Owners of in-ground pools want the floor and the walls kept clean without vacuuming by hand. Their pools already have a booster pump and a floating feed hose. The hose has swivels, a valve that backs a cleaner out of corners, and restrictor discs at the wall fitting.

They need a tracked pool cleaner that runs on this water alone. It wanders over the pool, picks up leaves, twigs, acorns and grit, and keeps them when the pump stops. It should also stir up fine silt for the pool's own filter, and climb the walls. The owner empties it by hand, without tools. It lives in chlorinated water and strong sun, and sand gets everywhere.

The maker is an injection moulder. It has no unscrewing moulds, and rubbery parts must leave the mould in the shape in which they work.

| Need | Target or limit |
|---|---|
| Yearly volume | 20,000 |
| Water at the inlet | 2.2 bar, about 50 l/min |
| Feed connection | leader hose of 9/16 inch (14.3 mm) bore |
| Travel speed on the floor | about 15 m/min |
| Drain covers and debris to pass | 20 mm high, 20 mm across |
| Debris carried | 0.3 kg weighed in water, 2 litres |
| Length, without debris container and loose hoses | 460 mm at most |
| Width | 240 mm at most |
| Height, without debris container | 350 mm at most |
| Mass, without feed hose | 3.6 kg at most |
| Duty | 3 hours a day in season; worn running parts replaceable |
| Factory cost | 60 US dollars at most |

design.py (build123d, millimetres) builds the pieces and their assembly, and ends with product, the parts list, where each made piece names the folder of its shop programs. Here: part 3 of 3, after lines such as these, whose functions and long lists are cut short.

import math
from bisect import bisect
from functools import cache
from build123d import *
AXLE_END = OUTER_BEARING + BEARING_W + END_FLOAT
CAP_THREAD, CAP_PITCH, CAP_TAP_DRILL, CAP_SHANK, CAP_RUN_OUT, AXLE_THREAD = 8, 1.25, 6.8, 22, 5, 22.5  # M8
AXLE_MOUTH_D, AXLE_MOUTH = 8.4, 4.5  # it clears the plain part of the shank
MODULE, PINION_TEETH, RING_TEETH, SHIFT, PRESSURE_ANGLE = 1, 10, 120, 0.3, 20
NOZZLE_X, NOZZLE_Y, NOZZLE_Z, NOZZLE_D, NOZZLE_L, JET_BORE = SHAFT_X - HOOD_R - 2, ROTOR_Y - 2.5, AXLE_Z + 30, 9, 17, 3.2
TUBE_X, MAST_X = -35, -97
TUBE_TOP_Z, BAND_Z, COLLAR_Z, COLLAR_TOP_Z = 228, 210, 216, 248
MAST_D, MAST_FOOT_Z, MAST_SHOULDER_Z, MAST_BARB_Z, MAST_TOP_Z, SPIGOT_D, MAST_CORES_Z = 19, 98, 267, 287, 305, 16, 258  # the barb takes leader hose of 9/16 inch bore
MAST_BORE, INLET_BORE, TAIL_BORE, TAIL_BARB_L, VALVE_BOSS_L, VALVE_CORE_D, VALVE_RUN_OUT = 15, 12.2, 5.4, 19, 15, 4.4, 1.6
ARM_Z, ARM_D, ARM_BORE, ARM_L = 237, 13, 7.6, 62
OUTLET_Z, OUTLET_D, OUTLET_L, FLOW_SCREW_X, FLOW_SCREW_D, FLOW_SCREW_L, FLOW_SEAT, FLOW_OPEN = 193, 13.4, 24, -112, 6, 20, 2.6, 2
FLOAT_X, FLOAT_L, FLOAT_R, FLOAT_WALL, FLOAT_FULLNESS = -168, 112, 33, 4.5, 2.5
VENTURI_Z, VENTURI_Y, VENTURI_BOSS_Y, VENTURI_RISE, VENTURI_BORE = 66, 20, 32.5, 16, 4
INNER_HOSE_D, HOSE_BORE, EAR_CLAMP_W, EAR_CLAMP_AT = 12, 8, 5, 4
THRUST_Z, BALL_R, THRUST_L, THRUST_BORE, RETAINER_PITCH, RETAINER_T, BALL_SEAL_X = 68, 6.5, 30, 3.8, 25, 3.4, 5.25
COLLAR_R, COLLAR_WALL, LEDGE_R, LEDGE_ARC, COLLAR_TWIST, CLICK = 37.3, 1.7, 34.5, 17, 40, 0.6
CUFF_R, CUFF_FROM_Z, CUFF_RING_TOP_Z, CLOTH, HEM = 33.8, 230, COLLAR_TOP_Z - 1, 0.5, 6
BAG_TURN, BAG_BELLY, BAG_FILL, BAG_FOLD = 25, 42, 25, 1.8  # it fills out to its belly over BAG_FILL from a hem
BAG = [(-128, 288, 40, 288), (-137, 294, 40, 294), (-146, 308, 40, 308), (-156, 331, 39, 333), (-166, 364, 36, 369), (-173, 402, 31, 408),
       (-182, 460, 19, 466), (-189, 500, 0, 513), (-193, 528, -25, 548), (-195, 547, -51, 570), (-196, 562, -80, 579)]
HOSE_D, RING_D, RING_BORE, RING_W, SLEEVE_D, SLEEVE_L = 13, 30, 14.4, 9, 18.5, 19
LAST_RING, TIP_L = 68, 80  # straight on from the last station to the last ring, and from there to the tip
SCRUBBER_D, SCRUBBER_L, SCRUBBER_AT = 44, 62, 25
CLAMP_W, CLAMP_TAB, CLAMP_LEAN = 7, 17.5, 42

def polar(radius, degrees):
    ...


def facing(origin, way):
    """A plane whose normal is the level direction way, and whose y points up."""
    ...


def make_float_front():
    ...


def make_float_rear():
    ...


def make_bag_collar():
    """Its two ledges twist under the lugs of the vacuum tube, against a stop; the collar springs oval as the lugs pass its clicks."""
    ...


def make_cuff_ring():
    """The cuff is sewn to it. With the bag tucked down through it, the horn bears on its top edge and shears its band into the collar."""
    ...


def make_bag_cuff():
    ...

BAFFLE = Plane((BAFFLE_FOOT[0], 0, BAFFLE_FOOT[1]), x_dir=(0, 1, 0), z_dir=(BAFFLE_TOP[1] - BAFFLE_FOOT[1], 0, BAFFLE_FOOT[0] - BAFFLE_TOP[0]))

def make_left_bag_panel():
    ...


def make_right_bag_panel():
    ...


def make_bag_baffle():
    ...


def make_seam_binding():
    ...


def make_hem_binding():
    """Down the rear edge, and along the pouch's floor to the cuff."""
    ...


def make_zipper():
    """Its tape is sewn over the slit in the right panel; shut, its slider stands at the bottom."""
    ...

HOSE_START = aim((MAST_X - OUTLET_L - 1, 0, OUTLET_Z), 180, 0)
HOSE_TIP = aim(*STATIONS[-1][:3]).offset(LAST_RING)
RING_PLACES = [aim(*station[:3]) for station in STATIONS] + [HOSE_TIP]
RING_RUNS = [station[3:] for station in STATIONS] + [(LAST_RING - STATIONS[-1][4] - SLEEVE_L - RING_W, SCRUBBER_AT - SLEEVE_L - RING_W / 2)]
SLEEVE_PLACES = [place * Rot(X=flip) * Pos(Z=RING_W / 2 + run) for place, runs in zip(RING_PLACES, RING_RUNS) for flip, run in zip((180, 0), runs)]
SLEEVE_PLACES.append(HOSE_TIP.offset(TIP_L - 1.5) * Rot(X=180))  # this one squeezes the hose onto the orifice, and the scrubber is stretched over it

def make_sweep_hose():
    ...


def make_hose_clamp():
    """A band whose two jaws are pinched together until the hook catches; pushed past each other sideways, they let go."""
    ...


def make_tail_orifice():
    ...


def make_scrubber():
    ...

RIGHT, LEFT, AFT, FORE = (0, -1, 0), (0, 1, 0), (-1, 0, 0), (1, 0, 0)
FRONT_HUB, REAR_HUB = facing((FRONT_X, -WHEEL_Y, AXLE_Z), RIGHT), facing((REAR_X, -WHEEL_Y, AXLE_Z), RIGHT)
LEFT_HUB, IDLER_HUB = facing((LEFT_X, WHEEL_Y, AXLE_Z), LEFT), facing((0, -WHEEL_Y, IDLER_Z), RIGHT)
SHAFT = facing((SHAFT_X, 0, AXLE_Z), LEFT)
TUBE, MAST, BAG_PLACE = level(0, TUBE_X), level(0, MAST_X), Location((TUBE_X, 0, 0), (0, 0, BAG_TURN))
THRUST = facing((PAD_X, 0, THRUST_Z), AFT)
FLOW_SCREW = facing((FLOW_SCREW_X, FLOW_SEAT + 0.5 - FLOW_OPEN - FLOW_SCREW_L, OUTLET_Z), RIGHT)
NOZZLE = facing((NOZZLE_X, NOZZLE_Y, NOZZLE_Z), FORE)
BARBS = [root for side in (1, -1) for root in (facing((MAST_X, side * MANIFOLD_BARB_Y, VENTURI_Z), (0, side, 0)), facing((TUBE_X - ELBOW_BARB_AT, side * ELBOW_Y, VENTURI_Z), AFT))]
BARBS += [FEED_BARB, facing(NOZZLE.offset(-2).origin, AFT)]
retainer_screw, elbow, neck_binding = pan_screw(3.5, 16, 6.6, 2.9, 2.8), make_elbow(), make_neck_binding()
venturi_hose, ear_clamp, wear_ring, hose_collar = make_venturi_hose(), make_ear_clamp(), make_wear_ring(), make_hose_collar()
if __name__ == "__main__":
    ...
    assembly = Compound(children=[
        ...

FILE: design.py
        *[root.offset(EAR_CLAMP_AT) * ear_clamp for root in BARBS],  # Ear clamp
        facing((FLOAT_X, 0, ARM_Z), FORE) * make_float_front(),  # Float front-1
        facing((FLOAT_X, 0, ARM_Z), AFT) * make_float_rear(),  # Float rear-1
        TUBE * make_bag_collar(),  # Bag collar-1
        TUBE * make_cuff_ring(),  # Cuff ring-1
        BAG_PLACE * make_bag_cuff(),  # Bag cuff-1
        BAG_PLACE * make_left_bag_panel(),  # Left bag panel-1
        BAG_PLACE * make_right_bag_panel(),  # Right bag panel-1
        BAG_PLACE * BAFFLE.offset(-CLOTH / 2).location * make_bag_baffle(),  # Bag baffle-1
        BAG_PLACE * make_seam_binding(),  # Seam binding-1
        BAG_PLACE * make_hem_binding(),  # Hem binding-1
        *[BAG_PLACE * Rot(Z=half) * neck_binding for half in (0, 180)],  # Neck binding
        BAG_PLACE * make_zipper(),  # Zipper-1
        Location() * make_sweep_hose(),  # Sweep hose-1
        HOSE_START.offset(7) * Rot(Z=CLAMP_LEAN) * make_hose_clamp(),  # Hose clamp-1
        *[place * wear_ring for place in RING_PLACES],  # Wear ring
        *[place * hose_collar for place in SLEEVE_PLACES],  # Hose collar
        HOSE_TIP.offset(TIP_L) * make_tail_orifice(),  # Tail orifice-1
        HOSE_TIP.offset(SCRUBBER_AT) * make_scrubber(),  # Scrubber-1
    ])

    WHITE, BLUE, GREY_WHITE = "#e9e9ee plastic", "#0c1a6b plastic", "#e2e1df plastic"
    UP, DOWN = (0, 0, 1), (0, 0, -1)

    def made(name, material, finish=WHITE, **more):
        return {name: {"folder": name.lower().replace(" ", "_"), "material": material, "finish": finish, **more}}

    def copies(name, *numbers):
        return [f"{name}-{k}" for k in numbers]

    def races(*numbers):
        return copies("Bearing outer race", *numbers) + copies("Bearing inner race", *numbers)

    def put(names, way, travel, **more):
        return {"put": [names] if isinstance(names, str) else names, "from": way, "travel": travel, **more}

    def thread(male, d, pitch, start, end):
        return [{"male": male, "d": d, "pitch": pitch, "from": start, "to": end}]

    def hinge(name, hub):
        return {"name": name, "type": "hinge", "on": "frame", "moves": name, "at": hub.origin, "axis": LEFT}

    BEARING = "ball bearing R8 12.7 x 28.575 x 6.35, acetal races and glass balls"
    WHEELS = [("Large wheel-1", RIGHT), ("Large wheel-2", RIGHT), ("Large wheel-3", LEFT), ("Idler-1", RIGHT)]
    TAIL = [name for k in range(1, 8) for name in (f"Hose collar-{2 * k - 1}", f"Wear ring-{k}", f"Hose collar-{2 * k}")] + ["Wear ring-8", "Hose collar-15"]
    CLAMPED = ["Venturi hose-1", "Venturi hose-1", "Venturi hose-2", "Venturi hose-2", "Turbine hose-1", "Turbine hose-1"]
    AXLE_TAPPING = thread(False, CAP_THREAD, CAP_PITCH, (0, 0, AXLE_END - AXLE_MOUTH), (0, 0, AXLE_END - AXLE_THREAD))
    INLET = (MAST_X, 0, MAST_TOP_Z - 1)
    RATIO = PINION_TEETH / RING_TEETH
    TURBINE_SPEED = 30 * 6 / RATIO  # degrees a second, for 30 rpm at the wheels

    product = {
        "name": "Tracked pressure-side pool cleaner",
        "yearly": 20000,
        "pieces": {
            **made("Frame", "ASA"),
            **made("Top cover", "ASA", BLUE),
            **made("Ballast", "brass C360", "brass"),
            **made("Ballast lid", "ASA"),
            **made("Large wheel", "acetal (POM)"),  # a UV-stabilised grade, as is all acetal here
            **made("Idler", "acetal (POM)"),
            **made("Track", "TPU", GREY_WHITE),  # polyether, 70 Shore A, as is the tyre
            **made("Tyre", "TPU", GREY_WHITE),
            **made("Axle", "PBT-GF30", threads=AXLE_TAPPING),
            **made("Idler axle", "PBT-GF30", threads=AXLE_TAPPING),
            **made("Axle plate", "stainless steel 316", "stainless steel"),
            **made("Wheel screw", "acetal (POM)", threads=thread(True, CAP_THREAD, CAP_PITCH, (0, 0, -CAP_RUN_OUT), (0, 0, -CAP_SHANK))),
            **made("Gravel guard", "PP", "#26386f plastic"),
            **made("Drive shaft", "stainless steel 316", "stainless steel"),
            **made("Turbine rotor", "acetal (POM)"),
            **made("Short spacer", "PVC"),
            **made("Long spacer", "PVC"),
            **made("Bearing carrier", "acetal (POM)"),
            **made("Turbine cover", "ASA"),
            **made("Turbine nozzle", "ASA"),
            **made("Vacuum tube", "ASA"),
            **made("Venturi jet", "ASA"),
            **made("Elbow", "ASA"),
            **made("Manifold", "ASA"),
            **made("Feed mast", "ASA", threads=thread(False, FLOW_SCREW_D, 1, (FLOW_SCREW_X - MAST_X, -VALVE_BOSS_L, OUTLET_Z), (FLOW_SCREW_X - MAST_X, FLOW_SEAT, OUTLET_Z))),
            **made("Thrust jet", "acetal (POM)"),
            **made("Jet retainer", "acetal (POM)"),
            **made("Float front", "HDPE", "white plastic"),
            **made("Float rear", "HDPE", "white plastic"),
            **made("Bag collar", "PP"),
            **made("Cuff ring", "PP"),
            **made("Bag cuff", "fabric", "white fabric"),
            **made("Left bag panel", "fabric", "white fabric"),  # polyester mesh
            **made("Right bag panel", "fabric", "white fabric"),
            **made("Bag baffle", "fabric", "white fabric"),
            **made("Hose clamp", "acetal (POM)"),
            **made("Wear ring", "TPU", GREY_WHITE),
            **made("Hose collar", "TPU", GREY_WHITE),
            **made("Tail orifice", "acetal (POM)"),
            **made("Scrubber", "foam", "black foam"),
            "Bearing outer race": {"bought": BEARING, "material": "acetal (POM)", "finish": WHITE, "grams": 4},
            "Bearing inner race": {"bought": BEARING, "material": "acetal (POM)", "finish": WHITE, "grams": 1},
            "Wheel washer": {"bought": "NYLON M8"},
            "Axle screw": {"bought": "TAPPING 4.2x32", "material": "stainless steel 316", "finish": "stainless steel"},
            "Screw": {"bought": "TAPPING 4.2x16", "material": "stainless steel 316", "finish": "stainless steel"},
            "Retainer screw": {"bought": "TAPPING 3.5x16", "material": "stainless steel 316", "finish": "stainless steel"},
            "Flow screw": {"bought": "socket cap screw M6 x 20 to ISO 4762, with a nylon locking patch to DIN 267-28", "material": "stainless steel 316", "finish": "stainless steel", "grams": 7,
                           "threads": thread(True, FLOW_SCREW_D, 1, (0, 0, 0), (0, 0, -FLOW_SCREW_L))},
            "Cross pin": {"bought": "slotted spring pin 3 x 18 to ISO 8752", "material": "stainless spring steel 301", "finish": "stainless steel", "grams": 0.6},
            "Mast seal": {"bought": "ORING 19x2", "material": "rubber EPDM"},
            "Jet seal": {"bought": "ORING 8x2", "material": "rubber EPDM"},
            "Venturi hose": {"bought": "soft polyurethane tube 8 x 12, 87 long", "material": "TPU", "finish": GREY_WHITE, "tube": INNER_HOSE_D, "grams": 7},

            "Turbine hose": {"bought": "soft polyurethane tube 8 x 12, 105 long", "material": "TPU", "finish": GREY_WHITE, "tube": INNER_HOSE_D, "grams": 8},
            "Sweep hose": {"bought": "ribbed soft PVC hose 8 x 13, 972 long", "material": "soft PVC", "finish": GREY_WHITE, "flexible": True, "tube": HOSE_D, "grams": 95},
            "Ear clamp": {"bought": "stepless ear clamp 13.3, band 5 x 0.5", "material": "stainless steel 316", "finish": "stainless steel", "grams": 1.2},
            "Seam binding": {"bought": "polyester binding tape 10 wide, 480 long", "material": "fabric", "finish": "white fabric", "grams": 2},
            "Hem binding": {"bought": "polyester binding tape 10 wide, 375 long", "material": "fabric", "finish": "white fabric", "grams": 1.7},
            "Neck binding": {"bought": "polyester binding tape 10 wide, 100 long", "material": "fabric", "finish": "white fabric", "grams": 0.5},
            "Zipper": {"bought": "closed-end zipper No. 5, 250 long, acetal teeth on polyester tape", "material": "fabric", "finish": WHITE, "grams": 6},
        },
        "bodies": {
            "frame": ["Frame-1"],
            "turbine": ["Drive shaft-1", "Turbine rotor-1", "Cross pin-1", "Short spacer-1", "Long spacer-1", *copies("Bearing inner race", 9, 10)],
            "front wheel": ["Large wheel-1", *copies("Bearing outer race", 1, 2)],
            "rear wheel": ["Large wheel-2", *copies("Bearing outer race", 3, 4)],
            "left wheel": ["Large wheel-3", "Tyre-1", *copies("Bearing outer race", 5, 6)],
            "idler": ["Idler-1", *copies("Bearing outer race", 7, 8)],
            "thrust jet": ["Thrust jet-1"],
            "flow screw": ["Flow screw-1"],
            **{f"wear ring {k}": [f"Wear ring-{k}"] for k in range(1, 9)},
        },
        "joins": [
            *[[f"Bearing outer race-{2 * k + n}", name, "press"] for k, (name, _) in enumerate(WHEELS) for n in (1, 2)],
            *[[f"Bearing outer race-{8 + k}", f"Bearing carrier-{k}", "press"] for k in (1, 2)],
            *[[name, "Drive shaft-1", "press"] for name in copies("Bearing inner race", 9, 10)],
            ["Tyre-1", "Large wheel-3", "press"],  # it is stretched on
            ["Gravel guard-1", "Axle-1", "snap"],
            ["Gravel guard-2", "Axle-3", "snap"],
            ["Cross pin-1", "Drive shaft-1", "press"],
            ["Ballast lid-1", "Frame-1", "weld"],  # by ultrasound; the lid is drawn standing on its energy director, before that melts
            ["Turbine nozzle-1", "Turbine cover-1", "glue"],  # solvent cement, as for the venturi jets and the elbows
            *[[name, "Vacuum tube-1", "glue"] for name in copies("Venturi jet", 1, 2)],
            *[[f"Elbow-{k}", name, "glue"] for k, name in enumerate(("Venturi jet-1", "Venturi jet-2", "Manifold-1"), 1)],
            *[[f"Venturi hose-{k}", name, "press"] for k in (1, 2) for name in ("Manifold-1", f"Elbow-{k}")],  # hoses are pushed over barbs
            *[["Turbine hose-1", name, "press"] for name in ("Elbow-3", "Turbine nozzle-1")],
            *[[f"Ear clamp-{k}", name, "crimp"] for k, name in enumerate(CLAMPED, 1)],
            ["Float rear-1", "Float front-1", "weld"],  # spin welded
            ["Float front-1", "Feed mast-1", "snap"],
            ["Bag collar-1", "Vacuum tube-1", "snap"],  # a bayonet with two clicks, which the owner twists off
            ["Cuff ring-1", "Bag collar-1", "weld"],  # by ultrasound; the ring is drawn standing on the step of its shear joint, before it sinks
            ["Bag cuff-1", "Cuff ring-1", "sew"],
            *[[panel, name, "sew"] for panel in ("Left bag panel-1", "Right bag panel-1") for name in ("Bag cuff-1", "Bag baffle-1", "Seam binding-1", "Hem binding-1")],
            ["Zipper-1", "Right bag panel-1", "sew"],
            *[[name, "Bag cuff-1", "sew"] for name in copies("Neck binding", 1, 2)],
            ["Sweep hose-1", "Feed mast-1", "press"],  # pushed over a barb
            ["Hose clamp-1", "Sweep hose-1", "clamp"],
            *[[name, "Sweep hose-1", "press"] for name in (*copies("Hose collar", *range(1, 17)), "Tail orifice-1", "Scrubber-1")],  # stretched on; the orifice has a barb
        ],
        "joints": [
            hinge("turbine", SHAFT),
            hinge("front wheel", FRONT_HUB),
            hinge("idler", IDLER_HUB),
            hinge("rear wheel", REAR_HUB),
            hinge("left wheel", LEFT_HUB),
            {"name": "thrust jet", "type": "ball", "on": "frame", "moves": "thrust jet", "at": THRUST.origin, "axis": AFT, "range": [-15, 15], "holds_by": ["Jet seal-1", "Thrust jet-1"]},
            # the flow screw is used from shut to four turns open, where its nylon patch holds it; the rest of the range takes it out
            {"name": "flow screw", "type": "screw", "on": "frame", "moves": "flow screw", "at": FLOW_SCREW.origin, "axis": LEFT, "pitch": 1, "range": [-360 * (VALVE_BOSS_L + FLOW_OPEN), 360 * FLOW_OPEN], "comes_out": True},
            # the wear rings lie loosely on the sweep hose, where water and floor slide and also spin them; the hose itself whips about
            *[{"name": f"wear ring {k}", "type": "slide", "on": "frame", "moves": f"wear ring {k}", "at": place.origin, "axis": place.z_dir, "range": [-before, after], "slack": True, "holds_by": "load"}
              for k, (place, (before, after)) in enumerate(zip(RING_PLACES, RING_RUNS), 1)],
        ],
        "stops": [{"joint": "flow screw", "at": 360 * FLOW_OPEN, "between": ["Flow screw-1", "Feed mast-1"]},
                  *[{"joint": f"wear ring {k}", "at": after, "between": [f"Wear ring-{k}", f"Hose collar-{min(2 * k, 15)}"]} for k, (_, after) in enumerate(RING_RUNS, 1)]],
        "couples": [
            {"follows": "front wheel", "drive": "turbine", "ratio": RATIO, "between": ["Large wheel-1", "Drive shaft-1"]},
            {"follows": "left wheel", "drive": "turbine", "ratio": RATIO, "between": ["Large wheel-3", "Drive shaft-1"]},
            {"follows": "rear wheel", "drive": "front wheel", "between": ["Large wheel-2", "Large wheel-1"], "belt": "Track-1"},
            {"follows": "idler", "drive": "front wheel", "between": ["Idler-1", "Large wheel-1"], "belt": "Track-1"},
        ],
        # The 3.2 mm jet carries 0.15 l/s at 19 m/s: 3 N on the vanes at 30 mm, and 0.9 N m at the two driven wheels together.
        # Nothing governs the speed; restrictor discs in the wall fitting trim it to 30 rpm at the wheels
        "drives": [{"joint": "turbine", "by": ["Turbine cover-1", "Turbine rotor-1"], "rated": 0.09, "peak": 0.1, "speed": TURBINE_SPEED}],
        "tools": [{"on": "Bag collar-1", "at": (TUBE_X - 75, -35, BAG[3][1]), "payload_kg": 0.3}],  # debris in the pocket of the bag, which hangs on its collar
        "rolls": {"along": FORE, "wheels": [["left wheel", "Tyre-1"]], "driven_by": "left wheel"},  # the right side stands and rolls on the track, which is listed as a belt
        # Supply: water at 2.2 bar, about 50 l/min, into the spigot of the feed mast; there is nothing electric.
        # Under water the head weighs 5.8 N, 31 mm inside the line from the front wheel to the left one. The venturi jets press it down with 2.6 N each
        # and the thrust jet pushes with 4.1 N, so at a friction of 0.5 it has 6.7 N to climb a wall with.
        # The feed hose with its swivels, bag tie and reversing valve is an assembly of its own and is left out
        # The mast feeds the sweep hose past the flow screw; the manifold feeds the turbine, two venturi jets and the thrust jet.
        "order": [
            {"put": ["Frame-1"]},
            put("Ballast-1", UP, 80),
            put("Ballast lid-1", UP, 60),
            # the water path is plumbed on the bench by straight moves, and its clamps are closed there
            {"group": "vacuum tube", "steps": [
                {"put": ["Vacuum tube-1"]},
                {"put": ["Venturi jet-1"], "path": [(0, -26, 0), (0, 0, -40)]},
                {"put": ["Venturi jet-2"], "path": [(0, 24, 0), (0, 0, -40)]},
                put("Elbow-1", LEFT, 15),
                put("Elbow-2", RIGHT, 15),
            ]},
            *[{"group": f"hose {k}", "steps": [{"put": [name]}, *[{"put": [clamp], "along": name} for clamp in copies("Ear clamp", 2 * k - 1, 2 * k)]]} for k, name in enumerate(CLAMPED[::2], 1)],
            {"group": "water path", "steps": [
                {"put": ["Manifold-1"]},
                put("Jet seal-1", AFT, 10),
                put("Mast seal-1", UP, 20),
                put("Elbow-3", RIGHT, 15),
                put("@hose 1", LEFT, 20),
                put("@hose 2", RIGHT, 20),
                put("@vacuum tube", FORE, 20),
            ]},
            put("@water path", UP, 100),
            put("Thrust jet-1", AFT, 35),
            put("Jet retainer-1", AFT, 40),
            put(copies("Retainer screw", 1, 2), AFT, 40),
            put(copies("Screw", 7, 8, 9, 10), UP, 190),
            {"group": "drive", "steps": [
                {"put": ["Drive shaft-1"]},
                put("Turbine rotor-1", RIGHT, 100),
                put("Cross pin-1", FORE, 25),
                put("Short spacer-1", RIGHT, 60),
                put("Long spacer-1", LEFT, 105),
                put(races(9), RIGHT, 45),
                put(races(10), LEFT, 45),
                put("Bearing carrier-1", RIGHT, 45),
                put("Bearing carrier-2", LEFT, 45),
            ]},
            put("@drive", UP, 190),
            put(copies("Screw", 1, 2, 3, 4), UP, 30),
            {"group": "turbine cover", "steps": [{"put": ["Turbine cover-1"]}, put("Turbine nozzle-1", AFT, 25)]},
            put("@turbine cover", UP, 160),
            put(copies("Screw", 5, 6), UP, 160),
            {"put": ["@hose 3"], "in_place": "threaded"},  # bent and pushed onto its barbs, which both stand clear of the frame's rim
            put(copies("Axle", 1, 2, 3), UP, 30),
            put("Idler axle-1", DOWN, 30),
            put(copies("Axle plate", 1, 2, 3), UP, 20),
            put("Axle plate-4", DOWN, 20),
            put(copies("Axle screw", *range(1, 7)), UP, 30),
            put(copies("Axle screw", 7, 8), DOWN, 30),
            put("Top cover-1", UP, 180),
            put("Screw-13", UP, 30),
            put("Feed mast-1", UP, 135),
            put(copies("Screw", 11, 12), RIGHT, 20),
            put("Gravel guard-1", RIGHT, 30),
            put("Gravel guard-2", LEFT, 30),
            *[step for k, (name, side) in enumerate(WHEELS) for step in (
                {"group": f"wheel {k + 1}", "steps": [{"put": [name]}, put(races(2 * k + 1), (0, -side[1], 0), 15), put(races(2 * k + 2), side, 20)]},
                put(f"@wheel {k + 1}", side, 30),
                put(f"Wheel washer-{k + 1}", side, 15),
                put(f"Wheel screw-{k + 1}", side, 25),
            )],
            {"put": ["Tyre-1", "Track-1"], "in_place": "opened"},  # both are endless, and are stretched over the rims
            put("Flow screw-1", RIGHT, 25),
            {"group": "tail", "steps": [
                {"put": ["Sweep hose-1"]},
                put("Hose clamp-1", FORE, 20),
                *[{"put": [name], "along": "Sweep hose-1"} for name in TAIL],
                put("Tail orifice-1", HOSE_TIP.z_dir, 20),
                {"put": ["Hose collar-16"], "along": "Sweep hose-1"},
                put("Scrubber-1", HOSE_TIP.z_dir, 70),
            ]},
            put("@tail", AFT, 25),
            {"group": "float", "steps": [{"put": ["Float front-1"]}, put("Float rear-1", AFT, 20)]},
            put("@float", AFT, 55),
            {"group": "bag", "steps": [
                {"put": ["Bag cuff-1"]},
                put("Left bag panel-1", (*polar(1, BAG_TURN + 90), 0), 45),
                put("Bag baffle-1", (*polar(1, BAG_TURN - 90), 0), 85),
                put("Right bag panel-1", (*polar(1, BAG_TURN - 90), 0), 45),
                {"put": ["Seam binding-1", "Hem binding-1", "Zipper-1", *copies("Neck binding", 1, 2)], "in_place": "threaded"},  # sewn on
                put("Cuff ring-1", DOWN, 25),
                put("Bag collar-1", DOWN, 25),
            ]},
            put("@bag", UP, 30, turn={"at": (TUBE_X, 0, COLLAR_Z), "axis": UP, "angle": COLLAR_TWIST}),
        ],
        "show": [
            {"move": {"flow screw": -360, "thrust jet.tilt": 12}, "seconds": 0.7},
            {"move": {"flow screw": 0, "thrust jet.tilt": 0}, "seconds": 0.7},
            {"move": {"turbine": 4 * TURBINE_SPEED}, "seconds": 4, "steady": True},
        ],
        "spec": {
            "grams": 3200,
            "flows": [{"of": "water", "bar": 2.2, "in": INLET, "out": mouth, "bore": bore} for mouth, bore in (
                (NOZZLE.offset(NOZZLE_L - 1).origin, 3),
                ((TUBE_X, VENTURI_Y, VENTURI_Z + VENTURI_RISE - 1), 3.8),
                ((TUBE_X, -VENTURI_Y, VENTURI_Z + VENTURI_RISE - 1), 3.8),
                (THRUST.offset(THRUST_L - 1).origin, 3.5),
            )] + [{"of": "water", "bar": 2.2, "in": INLET, "out": HOSE_TIP.offset(TIP_L + 1.5).origin, "bore": 2, "open": {"flow screw": -720}, "shut": {"flow screw": 360 * FLOW_OPEN}}],
        },
    }
